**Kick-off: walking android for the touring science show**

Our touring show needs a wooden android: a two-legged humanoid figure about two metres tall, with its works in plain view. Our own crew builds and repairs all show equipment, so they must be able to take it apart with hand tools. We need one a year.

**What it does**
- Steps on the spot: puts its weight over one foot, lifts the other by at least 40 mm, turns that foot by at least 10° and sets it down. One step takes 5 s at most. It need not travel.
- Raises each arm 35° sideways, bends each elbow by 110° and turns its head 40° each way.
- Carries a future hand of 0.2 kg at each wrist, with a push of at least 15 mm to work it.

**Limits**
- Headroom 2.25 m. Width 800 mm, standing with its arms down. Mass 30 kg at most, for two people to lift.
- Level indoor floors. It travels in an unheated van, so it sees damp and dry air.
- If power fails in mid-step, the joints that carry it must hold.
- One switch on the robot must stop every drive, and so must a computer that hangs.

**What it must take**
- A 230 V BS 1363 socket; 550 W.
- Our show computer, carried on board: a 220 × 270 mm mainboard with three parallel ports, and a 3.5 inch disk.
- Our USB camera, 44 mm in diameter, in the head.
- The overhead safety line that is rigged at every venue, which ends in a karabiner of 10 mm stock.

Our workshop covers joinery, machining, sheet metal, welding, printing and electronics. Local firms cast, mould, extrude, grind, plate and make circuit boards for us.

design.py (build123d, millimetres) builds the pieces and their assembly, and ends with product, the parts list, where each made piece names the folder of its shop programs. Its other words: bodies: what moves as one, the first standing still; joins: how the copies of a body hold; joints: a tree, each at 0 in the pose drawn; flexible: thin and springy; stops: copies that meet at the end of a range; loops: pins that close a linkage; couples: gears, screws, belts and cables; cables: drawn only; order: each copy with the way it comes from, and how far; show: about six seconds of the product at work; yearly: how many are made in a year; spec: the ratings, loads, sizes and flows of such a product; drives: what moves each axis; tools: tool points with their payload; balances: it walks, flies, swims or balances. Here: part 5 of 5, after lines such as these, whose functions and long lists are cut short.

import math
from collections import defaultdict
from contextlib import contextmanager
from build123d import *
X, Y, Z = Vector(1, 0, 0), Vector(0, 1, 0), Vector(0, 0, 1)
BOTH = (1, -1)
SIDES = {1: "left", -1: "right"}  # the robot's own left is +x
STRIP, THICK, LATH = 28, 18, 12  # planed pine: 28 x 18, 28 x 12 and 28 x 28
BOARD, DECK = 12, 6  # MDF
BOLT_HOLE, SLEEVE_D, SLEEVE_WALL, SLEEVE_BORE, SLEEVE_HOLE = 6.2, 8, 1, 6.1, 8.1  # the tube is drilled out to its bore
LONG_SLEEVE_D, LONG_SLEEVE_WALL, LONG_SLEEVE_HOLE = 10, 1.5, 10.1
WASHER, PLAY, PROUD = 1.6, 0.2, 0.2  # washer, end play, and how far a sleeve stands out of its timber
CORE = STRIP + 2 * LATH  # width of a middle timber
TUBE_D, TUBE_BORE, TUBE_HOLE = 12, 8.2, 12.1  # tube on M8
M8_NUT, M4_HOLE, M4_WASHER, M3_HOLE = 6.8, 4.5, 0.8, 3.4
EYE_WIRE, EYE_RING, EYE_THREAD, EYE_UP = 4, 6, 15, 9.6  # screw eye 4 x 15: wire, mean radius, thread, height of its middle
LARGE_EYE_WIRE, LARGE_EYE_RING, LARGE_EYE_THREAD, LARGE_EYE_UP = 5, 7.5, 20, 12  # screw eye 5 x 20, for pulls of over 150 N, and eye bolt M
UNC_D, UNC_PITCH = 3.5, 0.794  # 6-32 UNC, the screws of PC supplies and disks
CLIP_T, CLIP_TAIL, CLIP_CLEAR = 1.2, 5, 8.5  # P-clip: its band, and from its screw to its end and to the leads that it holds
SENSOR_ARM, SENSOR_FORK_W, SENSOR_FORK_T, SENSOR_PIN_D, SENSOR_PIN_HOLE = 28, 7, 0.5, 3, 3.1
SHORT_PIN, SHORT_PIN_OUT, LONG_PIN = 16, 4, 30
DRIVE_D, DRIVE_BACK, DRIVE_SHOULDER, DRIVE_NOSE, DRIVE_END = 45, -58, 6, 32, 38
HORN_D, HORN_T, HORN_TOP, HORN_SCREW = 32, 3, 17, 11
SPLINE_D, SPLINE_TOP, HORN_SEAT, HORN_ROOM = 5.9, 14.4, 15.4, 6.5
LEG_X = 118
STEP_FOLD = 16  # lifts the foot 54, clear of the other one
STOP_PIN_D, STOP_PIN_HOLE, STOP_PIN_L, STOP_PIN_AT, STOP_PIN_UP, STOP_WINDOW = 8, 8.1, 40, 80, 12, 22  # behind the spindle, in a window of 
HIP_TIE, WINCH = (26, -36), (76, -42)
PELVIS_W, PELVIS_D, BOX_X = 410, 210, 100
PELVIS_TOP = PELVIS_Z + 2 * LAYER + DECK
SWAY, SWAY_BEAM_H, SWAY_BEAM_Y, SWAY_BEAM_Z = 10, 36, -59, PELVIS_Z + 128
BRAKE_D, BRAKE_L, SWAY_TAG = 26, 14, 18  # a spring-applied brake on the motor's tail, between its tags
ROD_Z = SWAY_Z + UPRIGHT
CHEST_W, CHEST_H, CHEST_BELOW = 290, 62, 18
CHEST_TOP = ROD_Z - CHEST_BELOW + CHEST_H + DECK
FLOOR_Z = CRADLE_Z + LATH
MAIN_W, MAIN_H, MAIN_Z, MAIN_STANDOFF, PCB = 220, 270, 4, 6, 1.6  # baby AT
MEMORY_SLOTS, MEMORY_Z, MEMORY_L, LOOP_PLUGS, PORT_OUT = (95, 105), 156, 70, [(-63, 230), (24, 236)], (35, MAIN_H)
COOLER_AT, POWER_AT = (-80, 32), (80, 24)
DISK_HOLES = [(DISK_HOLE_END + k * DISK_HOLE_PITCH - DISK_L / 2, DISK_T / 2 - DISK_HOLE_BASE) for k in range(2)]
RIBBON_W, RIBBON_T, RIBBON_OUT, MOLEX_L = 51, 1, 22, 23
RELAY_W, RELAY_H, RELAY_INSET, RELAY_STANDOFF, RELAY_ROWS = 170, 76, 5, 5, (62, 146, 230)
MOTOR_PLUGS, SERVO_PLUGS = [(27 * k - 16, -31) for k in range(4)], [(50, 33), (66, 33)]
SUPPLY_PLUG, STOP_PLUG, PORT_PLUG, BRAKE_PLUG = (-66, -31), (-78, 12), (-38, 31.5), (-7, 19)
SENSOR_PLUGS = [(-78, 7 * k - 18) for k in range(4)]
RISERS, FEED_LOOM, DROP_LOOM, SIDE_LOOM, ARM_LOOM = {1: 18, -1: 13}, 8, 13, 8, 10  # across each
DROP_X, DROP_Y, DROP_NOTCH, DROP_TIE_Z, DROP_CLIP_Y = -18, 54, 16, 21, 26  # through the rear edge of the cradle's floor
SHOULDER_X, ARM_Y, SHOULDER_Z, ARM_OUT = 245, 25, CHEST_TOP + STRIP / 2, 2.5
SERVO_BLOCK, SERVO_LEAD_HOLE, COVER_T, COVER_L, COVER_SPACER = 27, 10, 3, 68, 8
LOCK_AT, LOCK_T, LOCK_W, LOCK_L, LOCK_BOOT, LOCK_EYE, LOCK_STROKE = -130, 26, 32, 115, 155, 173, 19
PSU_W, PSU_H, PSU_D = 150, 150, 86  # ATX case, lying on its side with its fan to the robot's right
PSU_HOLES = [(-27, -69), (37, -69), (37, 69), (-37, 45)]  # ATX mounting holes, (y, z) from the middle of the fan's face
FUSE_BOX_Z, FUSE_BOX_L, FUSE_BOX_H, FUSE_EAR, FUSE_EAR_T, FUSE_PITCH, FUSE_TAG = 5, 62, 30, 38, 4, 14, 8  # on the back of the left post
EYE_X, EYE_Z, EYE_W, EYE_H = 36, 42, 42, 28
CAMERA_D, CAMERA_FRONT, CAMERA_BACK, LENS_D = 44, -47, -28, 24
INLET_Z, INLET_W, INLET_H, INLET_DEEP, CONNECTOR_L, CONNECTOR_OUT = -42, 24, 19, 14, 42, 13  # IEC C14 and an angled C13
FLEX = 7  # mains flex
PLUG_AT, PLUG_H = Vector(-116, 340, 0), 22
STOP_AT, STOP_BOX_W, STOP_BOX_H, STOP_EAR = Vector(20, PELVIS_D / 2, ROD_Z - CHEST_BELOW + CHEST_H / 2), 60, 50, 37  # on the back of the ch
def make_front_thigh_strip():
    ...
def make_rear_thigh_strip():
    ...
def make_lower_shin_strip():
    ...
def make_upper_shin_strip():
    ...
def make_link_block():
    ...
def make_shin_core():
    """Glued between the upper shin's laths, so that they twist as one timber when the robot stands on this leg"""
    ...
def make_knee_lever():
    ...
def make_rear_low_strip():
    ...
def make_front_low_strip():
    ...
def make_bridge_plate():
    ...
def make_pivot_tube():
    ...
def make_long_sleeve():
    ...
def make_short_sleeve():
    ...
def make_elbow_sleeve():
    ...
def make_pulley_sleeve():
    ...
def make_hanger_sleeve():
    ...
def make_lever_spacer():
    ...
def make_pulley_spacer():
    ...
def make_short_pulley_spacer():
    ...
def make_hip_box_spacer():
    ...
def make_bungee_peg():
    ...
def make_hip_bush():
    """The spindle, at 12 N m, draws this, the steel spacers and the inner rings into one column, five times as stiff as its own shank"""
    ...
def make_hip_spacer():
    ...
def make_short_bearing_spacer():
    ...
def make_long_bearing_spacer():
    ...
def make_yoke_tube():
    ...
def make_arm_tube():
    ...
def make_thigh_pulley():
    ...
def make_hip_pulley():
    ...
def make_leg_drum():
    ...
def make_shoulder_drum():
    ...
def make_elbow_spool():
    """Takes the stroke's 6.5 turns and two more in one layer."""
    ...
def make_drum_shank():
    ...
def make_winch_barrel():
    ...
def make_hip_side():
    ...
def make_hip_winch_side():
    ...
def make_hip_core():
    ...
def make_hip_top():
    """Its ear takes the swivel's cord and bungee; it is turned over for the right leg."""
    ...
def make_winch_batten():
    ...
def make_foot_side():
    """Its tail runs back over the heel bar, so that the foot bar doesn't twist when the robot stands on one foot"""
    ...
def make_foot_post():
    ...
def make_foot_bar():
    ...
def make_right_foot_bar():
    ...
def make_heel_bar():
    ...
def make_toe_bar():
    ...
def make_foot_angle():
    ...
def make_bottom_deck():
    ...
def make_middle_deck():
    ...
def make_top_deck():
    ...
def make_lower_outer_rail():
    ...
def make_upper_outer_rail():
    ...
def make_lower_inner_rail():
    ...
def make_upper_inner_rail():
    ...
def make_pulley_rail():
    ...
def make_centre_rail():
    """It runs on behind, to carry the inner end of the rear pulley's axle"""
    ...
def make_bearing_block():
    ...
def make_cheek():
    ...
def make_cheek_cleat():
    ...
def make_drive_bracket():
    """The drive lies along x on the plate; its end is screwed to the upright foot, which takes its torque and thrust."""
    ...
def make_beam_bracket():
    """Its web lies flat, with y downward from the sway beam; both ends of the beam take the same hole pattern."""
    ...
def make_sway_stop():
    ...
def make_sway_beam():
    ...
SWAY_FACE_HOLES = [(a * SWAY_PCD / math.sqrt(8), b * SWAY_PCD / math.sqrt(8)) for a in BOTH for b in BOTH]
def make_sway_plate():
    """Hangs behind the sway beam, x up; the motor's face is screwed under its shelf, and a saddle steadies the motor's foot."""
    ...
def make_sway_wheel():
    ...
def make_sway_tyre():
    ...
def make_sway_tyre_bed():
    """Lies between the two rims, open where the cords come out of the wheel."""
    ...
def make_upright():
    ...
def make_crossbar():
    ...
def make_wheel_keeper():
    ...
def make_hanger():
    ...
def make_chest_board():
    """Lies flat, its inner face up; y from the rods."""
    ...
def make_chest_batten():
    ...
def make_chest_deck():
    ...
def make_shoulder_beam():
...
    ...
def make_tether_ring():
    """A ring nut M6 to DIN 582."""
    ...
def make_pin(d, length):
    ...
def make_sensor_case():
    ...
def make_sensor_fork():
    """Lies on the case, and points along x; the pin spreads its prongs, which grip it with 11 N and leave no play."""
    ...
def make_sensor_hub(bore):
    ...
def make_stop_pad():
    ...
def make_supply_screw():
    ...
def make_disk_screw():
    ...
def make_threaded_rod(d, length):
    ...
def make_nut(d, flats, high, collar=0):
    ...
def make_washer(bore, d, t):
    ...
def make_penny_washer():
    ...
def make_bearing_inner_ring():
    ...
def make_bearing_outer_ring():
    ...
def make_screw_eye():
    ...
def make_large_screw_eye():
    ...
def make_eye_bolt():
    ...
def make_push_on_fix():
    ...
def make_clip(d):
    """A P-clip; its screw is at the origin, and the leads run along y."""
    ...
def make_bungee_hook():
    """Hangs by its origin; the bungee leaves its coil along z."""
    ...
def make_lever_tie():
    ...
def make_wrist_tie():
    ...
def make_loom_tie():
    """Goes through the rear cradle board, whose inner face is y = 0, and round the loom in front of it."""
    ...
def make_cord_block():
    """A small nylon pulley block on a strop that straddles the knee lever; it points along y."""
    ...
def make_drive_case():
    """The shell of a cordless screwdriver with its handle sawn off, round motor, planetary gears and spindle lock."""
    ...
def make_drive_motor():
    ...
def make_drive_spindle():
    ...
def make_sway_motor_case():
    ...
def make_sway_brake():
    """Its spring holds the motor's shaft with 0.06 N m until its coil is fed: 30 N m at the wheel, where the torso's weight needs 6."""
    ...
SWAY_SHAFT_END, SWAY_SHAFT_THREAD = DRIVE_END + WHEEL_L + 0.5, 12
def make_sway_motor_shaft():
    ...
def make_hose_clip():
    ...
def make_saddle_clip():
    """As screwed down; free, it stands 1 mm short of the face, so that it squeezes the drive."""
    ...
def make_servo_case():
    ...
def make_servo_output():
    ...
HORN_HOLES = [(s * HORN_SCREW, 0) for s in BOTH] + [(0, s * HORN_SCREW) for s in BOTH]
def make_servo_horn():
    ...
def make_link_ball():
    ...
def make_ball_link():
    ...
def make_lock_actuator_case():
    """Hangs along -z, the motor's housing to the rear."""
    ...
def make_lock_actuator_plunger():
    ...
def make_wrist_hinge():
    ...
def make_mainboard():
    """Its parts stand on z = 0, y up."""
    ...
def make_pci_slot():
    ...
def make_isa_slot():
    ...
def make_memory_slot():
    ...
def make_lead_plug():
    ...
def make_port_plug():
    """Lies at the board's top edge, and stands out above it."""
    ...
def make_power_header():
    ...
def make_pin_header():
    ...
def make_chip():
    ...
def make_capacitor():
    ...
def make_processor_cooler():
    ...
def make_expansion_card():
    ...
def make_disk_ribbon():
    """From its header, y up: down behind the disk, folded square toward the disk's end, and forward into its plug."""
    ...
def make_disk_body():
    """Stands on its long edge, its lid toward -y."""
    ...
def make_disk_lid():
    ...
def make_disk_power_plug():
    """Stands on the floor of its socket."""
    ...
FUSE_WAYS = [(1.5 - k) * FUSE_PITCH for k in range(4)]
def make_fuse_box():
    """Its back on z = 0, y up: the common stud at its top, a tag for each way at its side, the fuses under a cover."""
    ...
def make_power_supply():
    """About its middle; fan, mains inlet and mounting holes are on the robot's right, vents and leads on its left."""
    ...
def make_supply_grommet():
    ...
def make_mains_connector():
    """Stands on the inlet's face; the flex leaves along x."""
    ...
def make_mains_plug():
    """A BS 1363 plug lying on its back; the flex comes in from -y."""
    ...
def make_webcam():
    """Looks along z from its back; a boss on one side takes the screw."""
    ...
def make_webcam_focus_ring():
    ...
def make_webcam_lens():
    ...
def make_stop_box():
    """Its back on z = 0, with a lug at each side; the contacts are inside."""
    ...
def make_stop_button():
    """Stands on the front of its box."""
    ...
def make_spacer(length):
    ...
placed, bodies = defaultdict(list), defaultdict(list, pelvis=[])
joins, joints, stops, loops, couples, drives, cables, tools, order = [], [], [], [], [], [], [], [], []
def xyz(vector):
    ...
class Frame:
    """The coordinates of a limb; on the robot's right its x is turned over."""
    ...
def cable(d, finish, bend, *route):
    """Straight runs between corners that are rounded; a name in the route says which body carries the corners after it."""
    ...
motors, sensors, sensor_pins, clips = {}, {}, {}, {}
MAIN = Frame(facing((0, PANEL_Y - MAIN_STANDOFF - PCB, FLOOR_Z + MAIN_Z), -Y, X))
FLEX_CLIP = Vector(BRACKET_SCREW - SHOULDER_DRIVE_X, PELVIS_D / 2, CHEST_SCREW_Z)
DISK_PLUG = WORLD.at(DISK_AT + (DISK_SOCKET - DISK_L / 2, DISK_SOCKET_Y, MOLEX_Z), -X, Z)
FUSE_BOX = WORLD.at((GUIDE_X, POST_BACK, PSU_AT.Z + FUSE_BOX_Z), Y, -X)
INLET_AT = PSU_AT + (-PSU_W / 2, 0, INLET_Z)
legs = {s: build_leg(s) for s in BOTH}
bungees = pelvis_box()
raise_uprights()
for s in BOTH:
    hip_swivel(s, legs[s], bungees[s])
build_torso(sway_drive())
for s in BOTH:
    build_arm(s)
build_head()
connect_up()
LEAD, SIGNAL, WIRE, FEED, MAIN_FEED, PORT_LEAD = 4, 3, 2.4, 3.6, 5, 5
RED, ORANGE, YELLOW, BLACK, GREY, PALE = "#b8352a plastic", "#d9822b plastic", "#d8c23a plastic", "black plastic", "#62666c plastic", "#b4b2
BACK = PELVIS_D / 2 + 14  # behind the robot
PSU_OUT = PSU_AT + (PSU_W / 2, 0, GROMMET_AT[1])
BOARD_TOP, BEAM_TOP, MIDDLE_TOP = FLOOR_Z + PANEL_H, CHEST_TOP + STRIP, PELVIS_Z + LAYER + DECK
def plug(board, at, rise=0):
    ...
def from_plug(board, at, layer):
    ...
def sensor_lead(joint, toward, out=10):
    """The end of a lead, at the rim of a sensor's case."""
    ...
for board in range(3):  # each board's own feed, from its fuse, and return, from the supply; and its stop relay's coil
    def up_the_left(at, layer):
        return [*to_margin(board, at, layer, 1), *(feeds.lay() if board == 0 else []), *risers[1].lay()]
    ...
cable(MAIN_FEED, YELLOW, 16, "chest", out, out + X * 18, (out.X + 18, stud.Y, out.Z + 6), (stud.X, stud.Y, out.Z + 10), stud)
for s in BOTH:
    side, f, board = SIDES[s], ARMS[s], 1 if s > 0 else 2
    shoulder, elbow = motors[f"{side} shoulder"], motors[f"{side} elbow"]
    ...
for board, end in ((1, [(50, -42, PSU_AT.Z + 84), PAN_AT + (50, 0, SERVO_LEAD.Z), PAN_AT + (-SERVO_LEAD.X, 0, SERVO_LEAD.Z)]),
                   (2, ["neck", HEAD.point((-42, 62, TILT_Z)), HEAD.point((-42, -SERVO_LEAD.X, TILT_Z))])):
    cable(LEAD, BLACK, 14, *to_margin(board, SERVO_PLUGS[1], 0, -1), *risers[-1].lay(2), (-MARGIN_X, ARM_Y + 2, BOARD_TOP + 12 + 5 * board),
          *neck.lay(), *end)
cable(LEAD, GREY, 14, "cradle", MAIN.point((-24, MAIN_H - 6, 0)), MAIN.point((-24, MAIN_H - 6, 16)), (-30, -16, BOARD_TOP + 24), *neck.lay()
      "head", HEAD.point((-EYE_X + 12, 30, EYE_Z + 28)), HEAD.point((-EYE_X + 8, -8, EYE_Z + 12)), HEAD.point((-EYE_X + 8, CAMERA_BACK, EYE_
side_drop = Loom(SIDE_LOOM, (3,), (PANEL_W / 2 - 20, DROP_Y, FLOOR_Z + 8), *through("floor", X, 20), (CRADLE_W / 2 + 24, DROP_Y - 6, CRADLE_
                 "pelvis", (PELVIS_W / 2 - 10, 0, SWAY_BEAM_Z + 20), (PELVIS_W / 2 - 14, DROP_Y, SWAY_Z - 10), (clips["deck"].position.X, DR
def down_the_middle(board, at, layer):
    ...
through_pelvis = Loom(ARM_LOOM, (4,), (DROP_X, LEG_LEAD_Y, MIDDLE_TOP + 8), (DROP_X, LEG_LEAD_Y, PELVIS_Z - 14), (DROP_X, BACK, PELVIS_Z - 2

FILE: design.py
for s in BOTH:
    side, leg, hip = SIDES[s], motors[f"{SIDES[s]} leg"], motors[f"{SIDES[s]} hip"]
    hip_way, leg_way = (0, 1) if s > 0 else (3, 2)
    tail = leg.point(DRIVE_BACK - 16)

    def behind_the_hip(k):
        return [*through_pelvis.lay(), *[(-LEG_X, BACK + 16 + k * LEAD, tail.Z + 36), (tail.X, BACK + k * LEAD, tail.Z + 30)] * (s < 0)]

    cable(LEAD, BLACK, 12, *down_the_middle(0, MOTOR_PLUGS[leg_way], s > 0), *behind_the_hip(0), *leg.tail(16))
    cable(SIGNAL, BLACK, 10, *down_the_middle(0, SENSOR_PLUGS[leg_way], 2), *behind_the_hip(1), f"{side} hip", tail + (4, 0, -30), (s * LEG_X - CORE / 2, WINCH[0] - 36, tail.Z - 50),
          *sensor_lead(f"{side} leg", (Y - Z).normalized(), 20))
    if s > 0:
        cable(LEAD, RED, 14, *from_plug(0, MOTOR_PLUGS[hip_way], 0), *side_drop.lay(), (PELVIS_W / 2 - 20, -24, hip.point(0).Z), *hip.tail(25))
        cable(SIGNAL, GREY, 12, *from_plug(0, SENSOR_PLUGS[hip_way], 1), *side_drop.lay(), (LEG_X + 44, -12, PELVIS_TOP + 6), *sensor_lead("left hip", (X - Y / 2).normalized()))
    else:
        def along_the_deck(y):
            return [(DROP_X - 12, y, MIDDLE_TOP + LEAD / 2), (LEAD * 2 - BOX_X, y, MIDDLE_TOP + LEAD / 2), (LEAD * 2 - BOX_X, y, PELVIS_TOP + 6)]

        cable(LEAD, GREY, 12, *down_the_middle(0, MOTOR_PLUGS[hip_way], 1), *along_the_deck(16), (-LEG_X - 50, 16, PELVIS_TOP + 4), (-LEG_X - 60, -10, hip.point(0).Z), *hip.tail(25))
        cable(SIGNAL, GREY, 10, *down_the_middle(0, SENSOR_PLUGS[hip_way], 2), *along_the_deck(11)[:2], *sensor_lead("right hip", (X + Y / 2).normalized(), 18))
sway = motors["sway"]
cable(LEAD, BLACK, 12, *down_the_middle(1, MOTOR_PLUGS[2], 1), (DROP_X + 14, 8, MIDDLE_TOP + 14), sway.point(DRIVE_BACK - 18, -SWAY_TAG), sway.point(DRIVE_BACK - 3, -SWAY_TAG))
cable(SIGNAL, BLACK, 10, *down_the_middle(1, BRAKE_PLUG, 2), (DROP_X - 8, 6, MIDDLE_TOP + 14), *[sway.point(DRIVE_BACK - BRAKE_L / 2, 0, -BRAKE_D / 2 - out) for out in (14, 0)])
cable(SIGNAL, GREY, 12, *from_plug(1, SENSOR_PLUGS[2], 1), *side_drop.lay(), (LEG_X + 42, 2, PELVIS_TOP + 12), (LEG_X + 40, 56, PELVIS_TOP + 14), *sensor_lead("sway", (X - Z).normalized(), 18))

# the parallel ports, over the top of the panel, and two loose loops on the mainboard
for board, x in enumerate((PORT_OUT[0] - 4, PORT_OUT[0] + 4, 6)):
    rise, top = plug(board, PORT_PLUG, 42), BOARD_TOP + 34
    start = [MAIN.point((x, MAIN_H + 20, 6)), MAIN.point((x, top - FLOOR_Z, 6))] if board < 2 else [MAIN.point((x, MAIN_H - 3, 0)), MAIN.point((x, MAIN_H - 3, 20)), (x, -20, top)]
    cable(PORT_LEAD, GREY, 15, "cradle", *start, (x, rise.Y, top), (x, rise.Y, rise.Z + 30), rise, plug(board, PORT_PLUG))
cable(WIRE, "#e8e4d4 plastic", 30, "cradle", MAIN.point((*LOOP_PLUGS[0], 24)), MAIN.point((*LOOP_PLUGS[0], 48)), MAIN.point((-48, 166, 66)), MAIN.point((4, 160, 66)),
      MAIN.point((*LOOP_PLUGS[1], 66)), MAIN.point((*LOOP_PLUGS[1], 24)))
cable(WIRE, GREY, 20, "cradle", MAIN.point((-105, 86, 0)), MAIN.point((-105, 86, 14)), (-150, -14, FLOOR_Z + 90), (-194, -10, FLOOR_Z + 102), (-196, -10, FLOOR_Z + 50),
      (-150, -14, FLOOR_Z + 66), MAIN.point((-105, 68, 14)), MAIN.point((-105, 68, 0)))

# the supply's own leads, down between the shoulder beams and between the hangers to the mainboard and the disk
for k, colour in enumerate((RED, ORANGE, YELLOW, BLACK)):
    a = 1.2 * WIRE * (k - 1.5)

    def down_the_side(b):
        return ["chest", PSU_OUT + (0, b, a), PSU_OUT + (32 + a, b, a), (110 + a, b + 2, CHEST_TOP + 50), (154 + a, b + 2, CHEST_TOP + 20), (154 + a, b + 2, ROD_Z - 50), "cradle"]

    cable(WIRE, colour, 18, *down_the_side(0), (154 + a, -14, FLOOR_Z + 205 + a), (106, -32, FLOOR_Z + 205 + 1.5 * a), (POWER_AT[0] + a, -30, FLOOR_Z + 140),
          MAIN.point((POWER_AT[0] + a, POWER_AT[1], 28)), MAIN.point((POWER_AT[0] + a, POWER_AT[1], 14)))
    pin = (DISK_PLUG * Pos(5.08 * (1.5 - k), 0, MOLEX_L)).position
    cable(WIRE, colour, 18, *down_the_side(6), (148 + a, 5, FLOOR_Z + 120), (168 + a, 0, FLOOR_Z + 70), (140, -12, FLOOR_Z + 36 - a), (124 - a, -20, FLOOR_Z + 140),
          (104, -34, FLOOR_Z + 160 + a), (44, -46, FLOOR_Z + 120 + a), (-14, -46, FLOOR_Z + 114 + a), (-72 - a, pin.Y - 4, FLOOR_Z + 88 + a), (-80 - a, pin.Y, pin.Z), pin)

# 12 V for the three stop relays' coils, from the 1 A fuse through the stop button, whose box both leads enter from above
tag, entry = Frame(FUSE_BOX).point((-STRIP / 2 - FUSE_TAG, FUSE_WAYS[0], FUSE_TAG)), STOP_AT + (0, STOP_BOX_H / 2, STOP_BOX_W / 2)
cable(LEAD, BLACK, 14, "chest", tag, tag + (14, 0, 4), (tag.X + 14, entry.Y, tag.Z - 8), entry + (-10, 0, 50), entry - X * 10)
cable(LEAD, "#7a6a38 plastic", 14, "chest", entry + X * 18, entry + (18, 0, 24), (CHEST_W / 2 + 15, entry.Y - 12, BEAM_TOP + 12), (CHEST_W / 2 + 15, ARM_Y, BEAM_TOP + 12),
      (CHEST_W / 2 + 15, ARM_Y, CHEST_TOP + 6), (CHEST_W / 2 - 8, ARM_Y, CHEST_TOP + 6))

# mains, gripped by a clip on the chest and trailing behind the right leg
outlet, grip = INLET_AT + (-CONNECTOR_OUT, CONNECTOR_L, 0), FLEX_CLIP + (-CLIP_CLEAR - FLEX / 2, FLEX / 2 + CLIP_T, 0)
cable(FLEX, PALE, 36, "chest", outlet, (grip.X, grip.Y, outlet.Z), grip - Z * 60, (-120, BACK + 36, ROD_Z - 100), "pelvis", (-140, BACK + 36, PELVIS_TOP),
      (-156, BACK + 30, 700), (PLUG_AT.X, BACK + 140, PLUG_H / 2), PLUG_AT + Z * PLUG_H / 2)


def copies(piece, part):
    return [place * part for place in placed[piece]]


if __name__ == "__main__":
    assembly = Compound(children=[
        *copies("Front thigh strip", make_front_thigh_strip()),  # Front thigh strip
        *copies("Rear thigh strip", make_rear_thigh_strip()),  # Rear thigh strip
        *copies("Lower shin strip", make_lower_shin_strip()),  # Lower shin strip
        *copies("Upper shin strip", make_upper_shin_strip()),  # Upper shin strip
        *copies("Link block", make_link_block()),  # Link block
        *copies("Shin core", make_shin_core()),  # Shin core
        *copies("Knee lever", make_knee_lever()),  # Knee lever
        *copies("Rear low strip", make_rear_low_strip()),  # Rear low strip
        *copies("Front low strip", make_front_low_strip()),  # Front low strip
        *copies("Bridge plate", make_bridge_plate()),  # Bridge plate
        *copies("Pivot tube", make_pivot_tube()),  # Pivot tube
        *copies("Long sleeve", make_long_sleeve()),  # Long sleeve
        *copies("Short sleeve", make_short_sleeve()),  # Short sleeve
        *copies("Elbow sleeve", make_elbow_sleeve()),  # Elbow sleeve
        *copies("Pulley sleeve", make_pulley_sleeve()),  # Pulley sleeve
        *copies("Lever spacer", make_lever_spacer()),  # Lever spacer
        *copies("Pulley spacer", make_pulley_spacer()),  # Pulley spacer
        *copies("Short pulley spacer", make_short_pulley_spacer()),  # Short pulley spacer
        *copies("Hip box spacer", make_hip_box_spacer()),  # Hip box spacer
        *copies("Hanger sleeve", make_hanger_sleeve()),  # Hanger sleeve
        *copies("Bungee peg", make_bungee_peg()),  # Bungee peg
        *copies("Hip bush", make_hip_bush()),  # Hip bush
        *copies("Hip spacer", make_hip_spacer()),  # Hip spacer
        *copies("Short bearing spacer", make_short_bearing_spacer()),  # Short bearing spacer
        *copies("Long bearing spacer", make_long_bearing_spacer()),  # Long bearing spacer
        *copies("Yoke tube", make_yoke_tube()),  # Yoke tube
        *copies("Arm tube", make_arm_tube()),  # Arm tube
        *copies("Thigh pulley", make_thigh_pulley()),  # Thigh pulley
        *copies("Hip pulley", make_hip_pulley()),  # Hip pulley
        *copies("Leg drum", make_leg_drum()),  # Leg drum
        *copies("Shoulder drum", make_shoulder_drum()),  # Shoulder drum
        *copies("Elbow spool", make_elbow_spool()),  # Elbow spool
        *copies("Elbow fairlead", make_elbow_fairlead()),  # Elbow fairlead
        *copies("Drum shank", make_drum_shank()),  # Drum shank
        *copies("Winch barrel", make_winch_barrel()),  # Winch barrel
        *copies("Hip side", make_hip_side()),  # Hip side
        *copies("Hip winch side", make_hip_winch_side()),  # Hip winch side
        *copies("Hip core", make_hip_core()),  # Hip core
        *copies("Hip top", make_hip_top()),  # Hip top
        *copies("Winch batten", make_winch_batten()),  # Winch batten
        *copies("Foot side", make_foot_side()),  # Foot side
        *copies("Foot post", make_foot_post()),  # Foot post
        *copies("Foot bar", make_foot_bar()),  # Foot bar
        *copies("Right foot bar", make_right_foot_bar()),  # Right foot bar
        *copies("Heel bar", make_heel_bar()),  # Heel bar
        *copies("Toe bar", make_toe_bar()),  # Toe bar
        *copies("Foot angle", make_foot_angle()),  # Foot angle
        *copies("Bottom deck", make_bottom_deck()),  # Bottom deck
        *copies("Middle deck", make_middle_deck()),  # Middle deck
        *copies("Top deck", make_top_deck()),  # Top deck
        *copies("Lower outer rail", make_lower_outer_rail()),  # Lower outer rail
        *copies("Upper outer rail", make_upper_outer_rail()),  # Upper outer rail
        *copies("Lower inner rail", make_lower_inner_rail()),  # Lower inner rail
        *copies("Upper inner rail", make_upper_inner_rail()),  # Upper inner rail
        *copies("Pulley rail", make_pulley_rail()),  # Pulley rail
        *copies("Centre rail", make_centre_rail()),  # Centre rail
        *copies("Bearing block", make_bearing_block()),  # Bearing block
        *copies("Cheek", make_cheek()),  # Cheek
        *copies("Cheek cleat", make_cheek_cleat()),  # Cheek cleat
        *copies("Drive bracket", make_drive_bracket()),  # Drive bracket
        *copies("Beam bracket", make_beam_bracket()),  # Beam bracket
        *copies("Sway beam", make_sway_beam()),  # Sway beam
        *copies("Sway plate", make_sway_plate()),  # Sway plate
        *copies("Sway wheel", make_sway_wheel()),  # Sway wheel
        *copies("Sway tyre", make_sway_tyre()),  # Sway tyre
        *copies("Sway tyre bed", make_sway_tyre_bed()),  # Sway tyre bed
        *copies("Sway stop", make_sway_stop()),  # Sway stop
        *copies("Upright", make_upright()),  # Upright
        *copies("Crossbar", make_crossbar()),  # Crossbar
        *copies("Wheel keeper", make_wheel_keeper()),  # Wheel keeper
        *copies("Hanger", make_hanger()),  # Hanger
        *copies("Chest board", make_chest_board()),  # Chest board
        *copies("Chest batten", make_chest_batten()),  # Chest batten
        *copies("Chest deck", make_chest_deck()),  # Chest deck
        *copies("Shoulder beam", make_shoulder_beam()),  # Shoulder beam
        *copies("Guide post", make_guide_post()),  # Guide post
        *copies("Supply plate", make_supply_plate()),  # Supply plate
        *copies("Post web", make_post_web()),  # Post web
        *copies("Post stay", make_post_stay()),  # Post stay
        *copies("Front cradle board", make_front_cradle_board()),  # Front cradle board
        *copies("Rear cradle board", make_rear_cradle_board()),  # Rear cradle board
        *copies("Cradle floor", make_cradle_floor()),  # Cradle floor
        *copies("Panel cleat", make_panel_cleat()),  # Panel cleat
        *copies("Computer panel", make_computer_panel()),  # Computer panel
        *copies("Relay board", make_relay_board()),  # Relay board
        *copies("Shoulder post", make_shoulder_post()),  # Shoulder post
        *copies("Yoke lath", make_yoke_lath()),  # Yoke lath
        *copies("Arm block", make_arm_block()),  # Arm block
        *copies("Servo block", make_servo_block()),  # Servo block
        *copies("Servo cover", make_servo_cover()),  # Servo cover
        *copies("Bell crank", make_bell_crank()),  # Bell crank
        *copies("Left arm strap", make_left_arm_strap()),  # Left arm strap
        *copies("Right arm strap", make_right_arm_strap()),  # Right arm strap
        *copies("Upper arm lath", make_upper_arm_lath()),  # Upper arm lath
        *copies("Forearm", make_forearm()),  # Forearm
        *copies("Wrist rod", make_wrist_rod()),  # Wrist rod
        *copies("Neck plate", make_neck_plate()),  # Neck plate
        *copies("Tilt bracket", make_tilt_bracket()),  # Tilt bracket
        *copies("Head frame", make_head_frame()),  # Head frame
        *copies("Head spine", make_head_spine()),  # Head spine
        *copies("Chin block", make_chin_block()),  # Chin block
        *copies("Chin bar", make_chin_bar()),  # Chin bar
        *copies("Mask", make_mask()),  # Mask
        *copies("Roofing bolt M6x40", make_roofing_bolt(40)),  # Roofing bolt M6x40
        *copies("Roofing bolt M6x45", make_roofing_bolt(45)),  # Roofing bolt M6x45
        *copies("Roofing bolt M6x50", make_roofing_bolt(50)),  # Roofing bolt M6x50
        *copies("Roofing bolt M6x65", make_roofing_bolt(65)),  # Roofing bolt M6x65
        *copies("Roofing bolt M6x80", make_roofing_bolt(80)),  # Roofing bolt M6x80
        *copies("Roofing bolt M6x110", make_roofing_bolt(110)),  # Roofing bolt M6x110
        *copies("Wood screw 3x25", make_wood_screw(3, 25)),  # Wood screw 3x25
        *copies("Wood screw 3x50", make_wood_screw(3, 50)),  # Wood screw 3x50
        *copies("Wood screw 3.5x30", make_wood_screw(3.5, 30)),  # Wood screw 3.5x30
        *copies("Wood screw 4x20", make_wood_screw(4, 20)),  # Wood screw 4x20
        *copies("Wood screw 4x25", make_wood_screw(4, 25)),  # Wood screw 4x25
        *copies("Wood screw 4x30", make_wood_screw(4, 30)),  # Wood screw 4x30
        *copies("Wood screw 4x50", make_wood_screw(4, 50)),  # Wood screw 4x50
        *copies("Wood screw 4x60", make_wood_screw(4, 60)),  # Wood screw 4x60
        *copies("Tapping screw 2.9x13", make_pan_screw(2.9, 13, point=True)),  # Tapping screw 2.9x13
        *copies("Tapping screw 2.9x16", make_pan_screw(2.9, 16, point=True)),  # Tapping screw 2.9x16
        *copies("Tapping screw 2.9x25", make_pan_screw(2.9, 25, point=True)),  # Tapping screw 2.9x25
        *copies("Machine screw M3x5", make_pan_screw(3, 5)),  # Machine screw M3x5
        *copies("Machine screw M3x6", make_pan_screw(3, 6)),  # Machine screw M3x6
        *copies("Machine screw M3x8", make_pan_screw(3, 8)),  # Machine screw M3x8
        *copies("Machine screw M3x16", make_pan_screw(3, 16)),  # Machine screw M3x16
        *copies("Tapping screw 3.5x13", make_pan_screw(3.5, 13, point=True)),  # Tapping screw 3.5x13
        *copies("Tapping screw 3.5x16", make_pan_screw(3.5, 16, point=True)),  # Tapping screw 3.5x16
        *copies("Tapping screw 3.5x19", make_pan_screw(3.5, 19, point=True)),  # Tapping screw 3.5x19
        *copies("Tapping screw 3.5x25", make_pan_screw(3.5, 25, point=True)),  # Tapping screw 3.5x25
        *copies("Tapping screw 3.5x32", make_pan_screw(3.5, 32, point=True)),  # Tapping screw 3.5x32
        *copies("Machine screw M4x10", make_pan_screw(4, 10)),  # Machine screw M4x10
        *copies("Machine screw M4x16", make_pan_screw(4, 16)),  # Machine screw M4x16
        *copies("Machine screw M4x20", make_pan_screw(4, 20)),  # Machine screw M4x20
        *copies("Machine screw M4x40", make_pan_screw(4, 40)),  # Machine screw M4x40
        *copies("Machine screw M4x45", make_pan_screw(4, 45)),  # Machine screw M4x45
        *copies("Countersunk bolt M6x60", make_countersunk_bolt(6, 60)),  # Countersunk bolt M6x60
        *copies("Hip spindle M8x150", make_hip_spindle()),  # Hip spindle M8x150
        *copies("Axle bolt M6x65", make_hexagon_bolt(65)),  # Axle bolt M6x65
        *copies("Axle bolt M6x80", make_hexagon_bolt(80)),  # Axle bolt M6x80
        *copies("Tether bolt M6x35", make_hexagon_bolt(35)),  # Tether bolt M6x35
        *copies("Tether ring", make_tether_ring()),  # Tether ring
        *copies("Stop pin 8x40", make_pin(STOP_PIN_D, STOP_PIN_L)),  # Stop pin 8x40

        *copies("Sensor pin 3x16", make_pin(SENSOR_PIN_D, SHORT_PIN)),  # Sensor pin 3x16
        *copies("Sensor pin 3x30", make_pin(SENSOR_PIN_D, LONG_PIN)),  # Sensor pin 3x30
        *copies("Sensor case", make_sensor_case()),  # Sensor case
        *copies("Sensor fork", make_sensor_fork()),  # Sensor fork
        *copies("Sensor hub 8", make_sensor_hub(SLEEVE_D)),  # Sensor hub 8
        *copies("Sensor hub 10", make_sensor_hub(LONG_SLEEVE_D)),  # Sensor hub 10
        *copies("Sensor hub 12", make_sensor_hub(TUBE_D)),  # Sensor hub 12
        *copies("Stop pad", make_stop_pad()),  # Stop pad
        *copies("Supply screw", make_supply_screw()),  # Supply screw
        *copies("Disk screw", make_disk_screw()),  # Disk screw
        *copies("Threaded rod M4x85", make_threaded_rod(4, 85)),  # Threaded rod M4x85
        *copies("Threaded rod M6x235", make_threaded_rod(6, 235)),  # Threaded rod M6x235
        *copies("Threaded rod M8x260", make_threaded_rod(8, 260)),  # Threaded rod M8x260
        *copies("Nut M3", make_nut(3, 5.5, 2.4)),  # Nut M3
        *copies("Nut M4", make_nut(4, 7, 3.2)),  # Nut M4
        *copies("Nut M6", make_nut(6, 10, 5.2)),  # Nut M6
        *copies("Lock nut M6", make_nut(6, 10, 5.2, 7)),  # Lock nut M6
        *copies("Lock nut M8", make_nut(8, 13, M8_NUT, 9.2)),  # Lock nut M8
        *copies("Nut M8", make_nut(8, 13, M8_NUT)),  # Nut M8
        *copies("Washer M4", make_washer(4.3, 9, M4_WASHER)),  # Washer M4
        *copies("Washer M6", make_washer(6.4, 12, WASHER)),  # Washer M6
        *copies("Washer M8", make_washer(8.4, 16, WASHER)),  # Washer M8
        *copies("Large washer M6", make_washer(6.4, 18, WASHER)),  # Large washer M6
        *copies("Penny washer", make_penny_washer()),  # Penny washer
        *copies("Bearing inner ring", make_bearing_inner_ring()),  # Bearing inner ring
        *copies("Bearing outer ring", make_bearing_outer_ring()),  # Bearing outer ring
        *copies("Screw eye", make_screw_eye()),  # Screw eye
        *copies("Eye bolt", make_eye_bolt()),  # Eye bolt
        *copies("Large screw eye", make_large_screw_eye()),  # Large screw eye
        *copies("Push on fix", make_push_on_fix()),  # Push on fix
        *copies("Flex clip", make_clip(FLEX)),  # Flex clip
        *copies("Loom clip 8", make_clip(SIDE_LOOM)),  # Loom clip 8
        *copies("Loom clip 10", make_clip(ARM_LOOM)),  # Loom clip 10
        *copies("Loom clip 13", make_clip(DROP_LOOM)),  # Loom clip 13
        *copies("Loom clip 18", make_clip(RISERS[1])),  # Loom clip 18
        *copies("Bungee hook", make_bungee_hook()),  # Bungee hook
        *copies("Lever tie", make_lever_tie()),  # Lever tie
        *copies("Wrist tie", make_wrist_tie()),  # Wrist tie
        *copies("Loom tie", make_loom_tie()),  # Loom tie
        *copies("Cord block", make_cord_block()),  # Cord block
        *copies("Drive case", make_drive_case()),  # Drive case
        *copies("Drive motor", make_drive_motor()),  # Drive motor
        *copies("Drive spindle", make_drive_spindle()),  # Drive spindle
        *copies("Sway motor case", make_sway_motor_case()),  # Sway motor case
        *copies("Sway motor shaft", make_sway_motor_shaft()),  # Sway motor shaft
        *copies("Sway brake", make_sway_brake()),  # Sway brake
        *copies("Hose clip", make_hose_clip()),  # Hose clip
        *copies("Saddle clip", make_saddle_clip()),  # Saddle clip
        *copies("Servo case", make_servo_case()),  # Servo case
        *copies("Servo output", make_servo_output()),  # Servo output
        *copies("Servo horn", make_servo_horn()),  # Servo horn
        *copies("Link ball", make_link_ball()),  # Link ball
        *copies("Ball link", make_ball_link()),  # Ball link
        *copies("Lock actuator case", make_lock_actuator_case()),  # Lock actuator case
        *copies("Lock actuator plunger", make_lock_actuator_plunger()),  # Lock actuator plunger
        *copies("Wrist hinge", make_wrist_hinge()),  # Wrist hinge
        *copies("Mainboard", make_mainboard()),  # Mainboard
        *copies("PCI slot", make_pci_slot()),  # PCI slot
        *copies("ISA slot", make_isa_slot()),  # ISA slot
        *copies("Memory slot", make_memory_slot()),  # Memory slot
        *copies("Lead plug", make_lead_plug()),  # Lead plug
        *copies("Port plug", make_port_plug()),  # Port plug
        *copies("Power header", make_power_header()),  # Power header
        *copies("Pin header", make_pin_header()),  # Pin header
        *copies("Chip", make_chip()),  # Chip
        *copies("Capacitor", make_capacitor()),  # Capacitor
        *copies("Processor cooler", make_processor_cooler()),  # Processor cooler
        *copies("Expansion card", make_expansion_card()),  # Expansion card
        *copies("Disk ribbon", make_disk_ribbon()),  # Disk ribbon
        *copies("Disk body", make_disk_body()),  # Disk body
        *copies("Disk lid", make_disk_lid()),  # Disk lid
        *copies("Disk power plug", make_disk_power_plug()),  # Disk power plug
        *copies("Power supply", make_power_supply()),  # Power supply
        *copies("Supply grommet", make_supply_grommet()),  # Supply grommet
        *copies("Fuse box", make_fuse_box()),  # Fuse box
        *copies("Mains connector", make_mains_connector()),  # Mains connector
        *copies("Mains plug", make_mains_plug()),  # Mains plug
        *copies("Webcam", make_webcam()),  # Webcam
        *copies("Webcam focus ring", make_webcam_focus_ring()),  # Webcam focus ring
        *copies("Webcam lens", make_webcam_lens()),  # Webcam lens
        *copies("Stop box", make_stop_box()),  # Stop box
        *copies("Stop button", make_stop_button()),  # Stop button
        *copies("Spacer 5", make_spacer(RELAY_STANDOFF)),  # Spacer 5
        *copies("Spacer 6", make_spacer(MAIN_STANDOFF)),  # Spacer 6
        *copies("Spacer 8", make_spacer(COVER_SPACER)),  # Spacer 8
    ])


def made(material, finish, *names):
    return {name: {"folder": name.lower().replace(" ", "_"), "material": material, "finish": finish} for name in names}


def bought(name, material, finish, grams, *threads):
    return {"bought": name, "material": material, "finish": finish, "grams": grams, **({"threads": list(threads)} if threads else {})}


def thread(male, d, pitch, start, end):
    return {"male": male, "d": d, "pitch": pitch, "from": xyz(start), "to": xyz(end)}


STANDARDS = {"Wood screw": "WOOD", "Tapping screw": "TAPPING", "Machine screw": "ISO7045", "Countersunk bolt": "ISO10642", "Hip spindle": "ISO4762",
             "Axle bolt": "ISO4017", "Tether bolt": "ISO4017", "Stop pin": "ISO2338", "Sensor pin": "ISO2338", "Threaded rod": "ROD", "Nut": "ISO4032", "Lock nut": "ISO7040", "Washer": "ISO7089"}
fasteners = {}
for name in placed:
    kind, _, size = name.rpartition(" ")
    if kind in STANDARDS:
        fasteners[name] = {"bought": f"{STANDARDS[kind]} {size}", "finish": "zinc steel"}
    elif kind == "Roofing bolt":
        length = int(size.split("x")[1])
        fasteners[name] = bought(f"roofing bolt {size}, mushroom head, zinc plated", "zinc steel", "zinc steel", round(2.8 + 0.175 * length, 1),
                                 thread(True, 6, 1, (0, 0, 0), (0, 0, -length)))
    elif kind == "Loom clip":
        fasteners[name] = bought(f"nylon P-clip for {size} mm cable", "PA6", "white plastic", round(0.1 * int(size), 1))
    elif kind == "Spacer":
        fasteners[name] = bought(f"round spacer M3 x {size}, bore 3.2, outside 6, nylon", "PA6", "white plastic", round(0.023 * int(size), 2))

DRIVE = "cordless screwdriver gear motor 4.8 V, 80:1 planetary gearbox with spindle lock, 180 rpm, 2.5 N m and 13 A at stall"
SWAY_MOTOR = "planetary gear motor 45 mm with 1/2 inch hexagon shaft, 12 V 3 A, 500:1, 10 rpm, 7 N m, with spring-applied brake 12 V 0.4 A, 0.06 N m"
SERVO = "metal-geared model servo in a 40 x 20 case, 2 N m, 5 V 2 A"
SENSOR = "hollow-shaft potentiometer 5 k, 24 x 3.2, conductive plastic, 340 degrees, with a hub to suit its shaft"
LOCK = "car door lock actuator 12 V 2.6 A, 35 N, 19 mm stroke"
COMPUTER = "baby AT mainboard with 450 MHz processor, network card, parallel port card and disk ribbon, 5 V 40 W"
DISK, CAMERA, SWITCH = "hard disk 3.5 inch, 4.3 GB, 12 V 6 W", "USB webcam 5 V 0.5 W", "emergency stop button 40 mm, latching, turn to release, normally closed contact 24 V 3 A, in a surface box 60 x 60 x 50 with two lugs"
PSU = "PC power supply 230 V 550 W, 5 V 30 A, 12 V 36 A, fused, earthed steel case with fan"
PSU_THREADS = [thread(False, UNC_D, UNC_PITCH, (-PSU_W / 2, *p), (7 - PSU_W / 2, *p)) for p in PSU_HOLES]
SWAY_THREADS = [thread(False, 4, 0.7, (*p, DRIVE_NOSE), (*p, DRIVE_NOSE - 10)) for p in SWAY_FACE_HOLES]
HORN_THREADS = [thread(False, 3, 0.5, (*p, HORN_TOP), (*p, HORN_TOP - HORN_T)) for p in HORN_HOLES]
CAMERA_BOSS = Vector(EYE_X - BOARD / 2, 0, (CAMERA_BACK - CAMERA_FRONT) / 2)


def step(lifted, standing, lean):
    """It leans over one foot with its arms out, lifts the other, swivels it and sets it down again; the lean is held until both feet stand."""
    weight = {"torso sway": SWAY * lean, f"{standing} shoulder": 38, f"{lifted} shoulder": 8, f"{standing} elbow": 0, f"{standing} hook": 0, "head pan": 30 * lean}
    stride = {f"{lifted} leg fold": STEP_FOLD, f"{lifted} hip swivel": 12, f"{lifted} arm turn": 18, f"{lifted} wrist push": LOCK_STROKE, "head tilt": 12 * lean}
    low, high = [{f"{lifted} elbow": angle, f"{lifted} hook": angle} for angle in (30, 75)]
    # With their ramps the fastest moves reach 17 of the leg's 19 degrees a second, 47 of the elbow's 57, 54 of the shoulder's 77 and 29 of the sway's 45.
    return [{"move": weight | low, "seconds": 1.1}, {"move": stride | high, "seconds": 1.5}, {"move": dict.fromkeys(stride, 0) | low, "seconds": 1.5}]


steps = [*step("left", "right", -1), *step("right", "left", 1)]

product = {
    "name": "Wooden android",
    "yearly": 1,
    "pieces": {
        **made("pine", "pine", "Front thigh strip", "Rear thigh strip", "Lower shin strip", "Upper shin strip", "Link block", "Shin core", "Knee lever", "Rear low strip",
               "Front low strip", "Hip core", "Hip top", "Winch batten", "Foot post", "Foot bar", "Right foot bar", "Heel bar", "Toe bar", "Lower outer rail", "Upper outer rail",
               "Lower inner rail", "Upper inner rail", "Pulley rail", "Centre rail", "Cheek cleat", "Sway beam", "Sway stop", "Upright", "Crossbar", "Wheel keeper", "Hanger",
               "Chest batten", "Shoulder beam", "Guide post", "Cradle floor", "Panel cleat", "Shoulder post", "Yoke lath", "Arm block", "Servo block", "Upper arm lath",
               "Forearm", "Chin block", "Chin bar"),
        **made("MDF", "MDF", "Hip side", "Hip winch side", "Foot side", "Bottom deck", "Middle deck", "Top deck", "Cheek", "Chest board", "Chest deck",
               "Front cradle board", "Rear cradle board", "Computer panel"),
        **made("plywood", "plywood", "Post web", "Servo cover", "Head frame"),
        **made("beech", "beech", "Bearing block"),
        **made("aluminium 6063-T6", "aluminium", "Long sleeve", "Short sleeve", "Elbow sleeve", "Pulley sleeve", "Lever spacer", "Pulley spacer", "Short pulley spacer",
               "Hip box spacer", "Hanger sleeve", "Bungee peg", "Yoke tube", "Arm tube"),
        **made("aluminium 5052-H32", "aluminium", "Bridge plate", "Drive bracket", "Beam bracket", "Tilt bracket"),
        **made("aluminium 6061-T6", "aluminium", "Sway wheel"),
        **made("galvanised steel DX51D", "zinc steel", "Foot angle", "Sway plate", "Bell crank", "Left arm strap", "Right arm strap", "Supply plate", "Post stay",
               "Neck plate", "Head spine"),
        **made("acetal (POM)", "white plastic", "Thigh pulley", "Leg drum", "Shoulder drum"),
        **made("HDPE", "white plastic", "Hip pulley"),
        **made("acetal (POM)", "black plastic", "Elbow spool", "Elbow fairlead"),
        **made("mild steel S235", "steel", "Pivot tube", "Hip bush", "Hip spacer", "Short bearing spacer", "Long bearing spacer"),
        **made("stainless steel 303", "stainless steel", "Drum shank", "Winch barrel"),
        **made("stainless steel 304", "stainless steel", "Wrist rod"),
        **made("rubber", "black rubber", "Sway tyre", "Sway tyre bed"),
        **made("PA12", "#e6d8c3 paint", "Mask"),
        **made("FR4", "green plastic", "Relay board"),
        **fasteners,
        "Bearing inner ring": {"bought": "BEARING 608"},
        "Bearing outer ring": {"bought": "BEARING 608"},
        "Screw eye": bought("screw eye 4 x 15, eye 8, wood thread, zinc plated steel", "zinc steel", "zinc steel", 5, thread(True, 4, -1.8, (0, 0, -EYE_THREAD), (0, 0, 0))),
        "Large screw eye": bought("screw eye 5 x 20, eye 10, wood thread, zinc plated steel", "zinc steel", "zinc steel", 9.5,
                                  thread(True, 5, -2.2, (0, 0, -LARGE_EYE_THREAD), (0, 0, 0))),
        "Eye bolt": bought("shouldered eye bolt M6 x 20, eye 10, zinc plated steel", "zinc steel", "zinc steel", 12, thread(True, 6, 1, (0, 0, 0), (0, 0, -LARGE_EYE_THREAD))),
        "Large washer M6": bought("large or penny washer ISO7093 M6, 18 x 1.6, zinc steel", "mild steel", "zinc steel", 2.8),
        "Tether ring": bought("ring nut DIN 582 M6, forged, working load 75 kg, zinc plated", "zinc steel", "zinc steel", 45, thread(False, 6, 1, (0, 0, 0), (0, 0, 8.5))),
        "Stop pad": {"bought": "FOOT 10x3"},
        "Supply screw": bought("pan head screw 6-32 UNC x 1/4, zinc plated", "zinc steel", "zinc steel", 1, thread(True, UNC_D, UNC_PITCH, (0, 0, 0), (0, 0, -6.4))),
        "Disk screw": bought("countersunk socket screw 6-32 UNC x 5/8, zinc plated", "zinc steel", "zinc steel", 1.3, thread(True, UNC_D, UNC_PITCH, (0, 0, -UNC_D / 2), (0, 0, -16))),
        "Push on fix": {**bought("push-on retaining clip for a 3 mm rod", "spring steel", "blackened steel", 0.15), "flexible": True},
        "Flex clip": bought("nylon P-clip for 7 mm cable", "PA6", "white plastic", 0.7),
        "Sensor case": bought(SENSOR, "PBT-GF30", "black plastic", 1.5),
        "Sensor fork": {**bought(SENSOR, "stainless spring steel 301", "stainless steel", 1.4), "flexible": True},
        **{f"Sensor hub {bore}": bought(SENSOR, "acetal (POM)", "black plastic", 0.5) for bore in (SLEEVE_D, LONG_SLEEVE_D, TUBE_D)},
        "Bungee hook": bought("wire hook for 6 to 8 mm shock cord, plastic coated steel", "spring steel", "black plastic", 12),
        "Lever tie": {**bought("black nylon zip tie, 4.8 wide, 300 long", "PA6", "black plastic", 1.6), "flexible": True},
        "Wrist tie": {**bought("black nylon zip tie, 4.8 wide, 200 long", "PA6", "black plastic", 1.2), "flexible": True},
        "Loom tie": {**bought("black nylon zip tie, 4.8 wide, 120 long", "PA6", "black plastic", 0.7), "flexible": True},
        "Cord block": bought("nylon pulley block 16 mm with strop, 1500 N", "PA6", "white plastic", 14),
        "Drive case": bought(DRIVE, "ABS", "#2b2723 plastic", 170),
        "Drive motor": bought(DRIVE, "zinc steel", "zinc steel", 85),
        "Drive spindle": bought(DRIVE, "steel C45", "blackened steel", 35),
        "Sway motor case": bought(SWAY_MOTOR, "zinc steel", "#2b2723 paint", 520, *SWAY_THREADS),
        "Sway motor shaft": bought(SWAY_MOTOR, "steel C45", "steel", 70, thread(False, 4, 0.7, (0, 0, SWAY_SHAFT_END), (0, 0, SWAY_SHAFT_END - SWAY_SHAFT_THREAD))),
        "Sway brake": bought(SWAY_MOTOR, "zinc steel", "#2b2723 paint", 35),
        "Penny washer": bought("penny washer M4 x 20, zinc plated", "zinc steel", "zinc steel", 2.9),
        "Hose clip": {**bought("worm drive hose clip 32 to 50, 7 wide", "stainless steel 304", "stainless steel", 9), "flexible": True},
        "Saddle clip": bought("heavy pipe saddle clip 45, two holes, band 12 x 2.5, zinc plated", "zinc steel", "zinc steel", 32),
        "Servo case": bought(SERVO, "ABS", "black plastic", 58),
        "Servo output": bought(SERVO, "brass C360", "brass", 2, thread(False, 3, 0.5, (0, 0, SPLINE_TOP), (0, 0, SPLINE_TOP - 7))),
        "Servo horn": bought("round disc horn 32 for a 25 tooth servo spline, four M3 holes", "aluminium 6061-T6", "aluminium", 6.5, *HORN_THREADS),
        "Ball link": bought("ball link M3, both ends, 55 between centres", "zinc steel", "zinc steel", 5),
        "Link ball": bought("ball link M3, both ends, 55 between centres", "zinc steel", "zinc steel", 1.2),
        "Lock actuator case": bought(LOCK, "PA6", "#26252a plastic", 115),
        "Lock actuator plunger": bought(LOCK, "acetal (POM)", "#c8c6bd plastic", 10),
        "Wrist hinge": bought("brass butt hinge 50 x 48", "brass C260", "brass", 26),
        "Mainboard": bought(COMPUTER, "FR4", "#3f7048 plastic", 330),
        "ISA slot": bought(COMPUTER, "PBT-GF30", "black plastic", 18),
        "Memory slot": bought(COMPUTER, "PBT-GF30", "#303038 plastic", 6),
        "Lead plug": bought(COMPUTER, "PBT-GF30", "black plastic", 2),
        "Port plug": bought(COMPUTER, "PVC", "black plastic", 6),
        "Power header": bought(COMPUTER, "PA6", "white plastic", 3),
        "PCI slot": bought(COMPUTER, "PBT-GF30", "#dcdcd0 plastic", 10),
        "Pin header": bought(COMPUTER, "PBT-GF30", "#303038 plastic", 5),
        "Chip": bought(COMPUTER, "bakelite", "black plastic", 3),
        "Capacitor": bought(COMPUTER, "aluminium 1050-H14", "aluminium", 1),
        "Processor cooler": bought(COMPUTER, "aluminium 6063-T6", "aluminium", 130),
        "Expansion card": bought(COMPUTER, "FR4", "#3f7048 plastic", 60),
        "Disk ribbon": bought(COMPUTER, "PVC", "#9a9aa0 plastic", 22),
        "Disk body": bought(DISK, "aluminium A380", "black paint", 500, *[thread(False, UNC_D, UNC_PITCH, (*p, 0), (*p, 6)) for p in DISK_HOLES]),
        "Disk lid": bought(DISK, "aluminium 5052-H32", "#e4e6e6 paint", 50),
        "Disk power plug": bought("four-pin disk power plug, 5.08 pitch", "PA6", "white plastic", 4),
        "Fuse box": bought("blade fuse box 32 V 60 A, four ways from one stud, with cover, three fuses of 20 A and one of 1 A", "PA6", "black plastic", 60),
        "Power supply": bought(PSU, "galvanised steel DX51D", "#8d949c paint", 1500, *PSU_THREADS),
        "Supply grommet": bought(PSU, "PA6", "black plastic", 2.3),
        "Mains connector": bought("angled IEC C13 connector, 10 A 250 V", "PVC", "black plastic", 22),
        "Mains plug": bought("BS 1363 mains plug, earthed, with 5 A fuse", "ABS", "#b4b2aa plastic", 55),
        "Webcam": bought(CAMERA, "ABS", "#23262e plastic", 45, thread(False, 4, 0.7, CAMERA_BOSS, CAMERA_BOSS - X * 10)),
        "Webcam focus ring": bought(CAMERA, "ABS", "#b9bcc4 plastic", 2),
        "Webcam lens": bought(CAMERA, "glass", "clear", 0.08),
        "Stop box": bought(SWITCH, "ABS", "#e3c01f plastic", 75),
        "Stop button": bought(SWITCH, "ABS", "#c4241c plastic", 30),
    },
    "bodies": dict(bodies),
    "joins": joins,  # machine screws and plain nuts are set with thread lock; a pivot's tube, or else its lock nut, sets its end play
    "joints": joints,
    "stops": stops,
    "loops": loops,
    "couples": couples,
    # Leg, hip, shoulder and elbow cords only pull, and these are their torques; a bungee, or the arm's weight, makes the way back
    # The trailing arm is swung out as the torso leans, or its wrist would meet the pelvis.
    "drives": drives,
    "tools": tools,
    # On both feet it stands without power, but it tips backward at 10 degrees, and on one foot at 6.6: it is run on an overhead tether, tied to the ring on its chest.
    # Only one leg folds at a time, and a hip swivels only while one foot is up. At full lean with the arm out, its weight lies 31 inside the standing sole, of which play and give take about 21.
    "balances": True,
    # Supply: 230 V mains into the PC supply behind the neck, which is fused, and earthed by the flex's third core; it gives 5 V 30 A and 12 V 36 A.
    # 5 V feeds only the mainboard (8 A). 12 V feeds the disk (0.5 A) and, by 6 mm2, the fuse box beside the supply.
    # From there each of the three relay boards has its own 20 A fuse, pair of 2.5 mm2 and XT60 plug; the stop circuit has a fuse of 1 A.
    # A board's 30 A stop relay feeds its four motors, its brake output and two 5 V 2 A servo converters. The stop button breaks the three coils' lead (0.25 A), and so
    # cuts every drive and sets the brake; a board also drops its relay at reset, or when its parallel port, which reaches it through optocouplers, is silent for 0.1 s.
    # A MOSFET pulses a winch at up to 42 per cent (5 V), ramps it, limits it to 9.6 A and cuts it after 0.5 s at that limit; a winch at its rated 6 A so draws 2.5 A.
    # A two-pole relay, its coil on 12 V, reverses each motor, and only while no current flows.
    # The three boards are alike; plugs that a board doesn't need stay empty.
    # Lower board: left and right leg winch, left and right hip winch; 10 A rated, 16 A at the limit.
    # Middle board: left shoulder and elbow, sway (12 V 3 A, limit 5 A) with its brake (0.4 A), left wrist (12 V 2.6 A), left arm servo and head pan (1 A each); 13 A and 18 A.
    # Upper board: right shoulder, right elbow, right wrist, right arm servo and head tilt; 10 A and 13 A.
    # All fifteen axes at their rating draw 34 A with the disk and the coils; the busiest move, from one lean to the other, draws 18 A. Beyond 25 A the PC has the boards slow their winches.
    # Each motor has a two-core lead of 0.75 mm2, each servo a three-core one; the camera is on USB. Spindle locks hold the eight winches.
    # Each leg, hip, shoulder and elbow and the sway has a potentiometer on its own pivot, with a three-core lead to its motor's board, which feeds it 5 V 1 mA.
    # It gives the joint's angle from the moment of switching on, in steps of 0.09 degrees (sixteen readings of 10 bits), whatever a cord has stretched or slipped.
    # Its reading in the standing pose is stored once, so no joint seeks a zero. A board ends each range by it, and drops its relay if a reading leaves the range
    # (a broken lead reads 0 V) or doesn't follow its motor.
    "cables": cables,
    "order": order,
    "show": [*steps, {"move": {joint: 0 for move in steps for joint in move["move"]}, "seconds": 1}],
    "spec": {"grams": 20000, "volts": 230, "watts": 550},
}
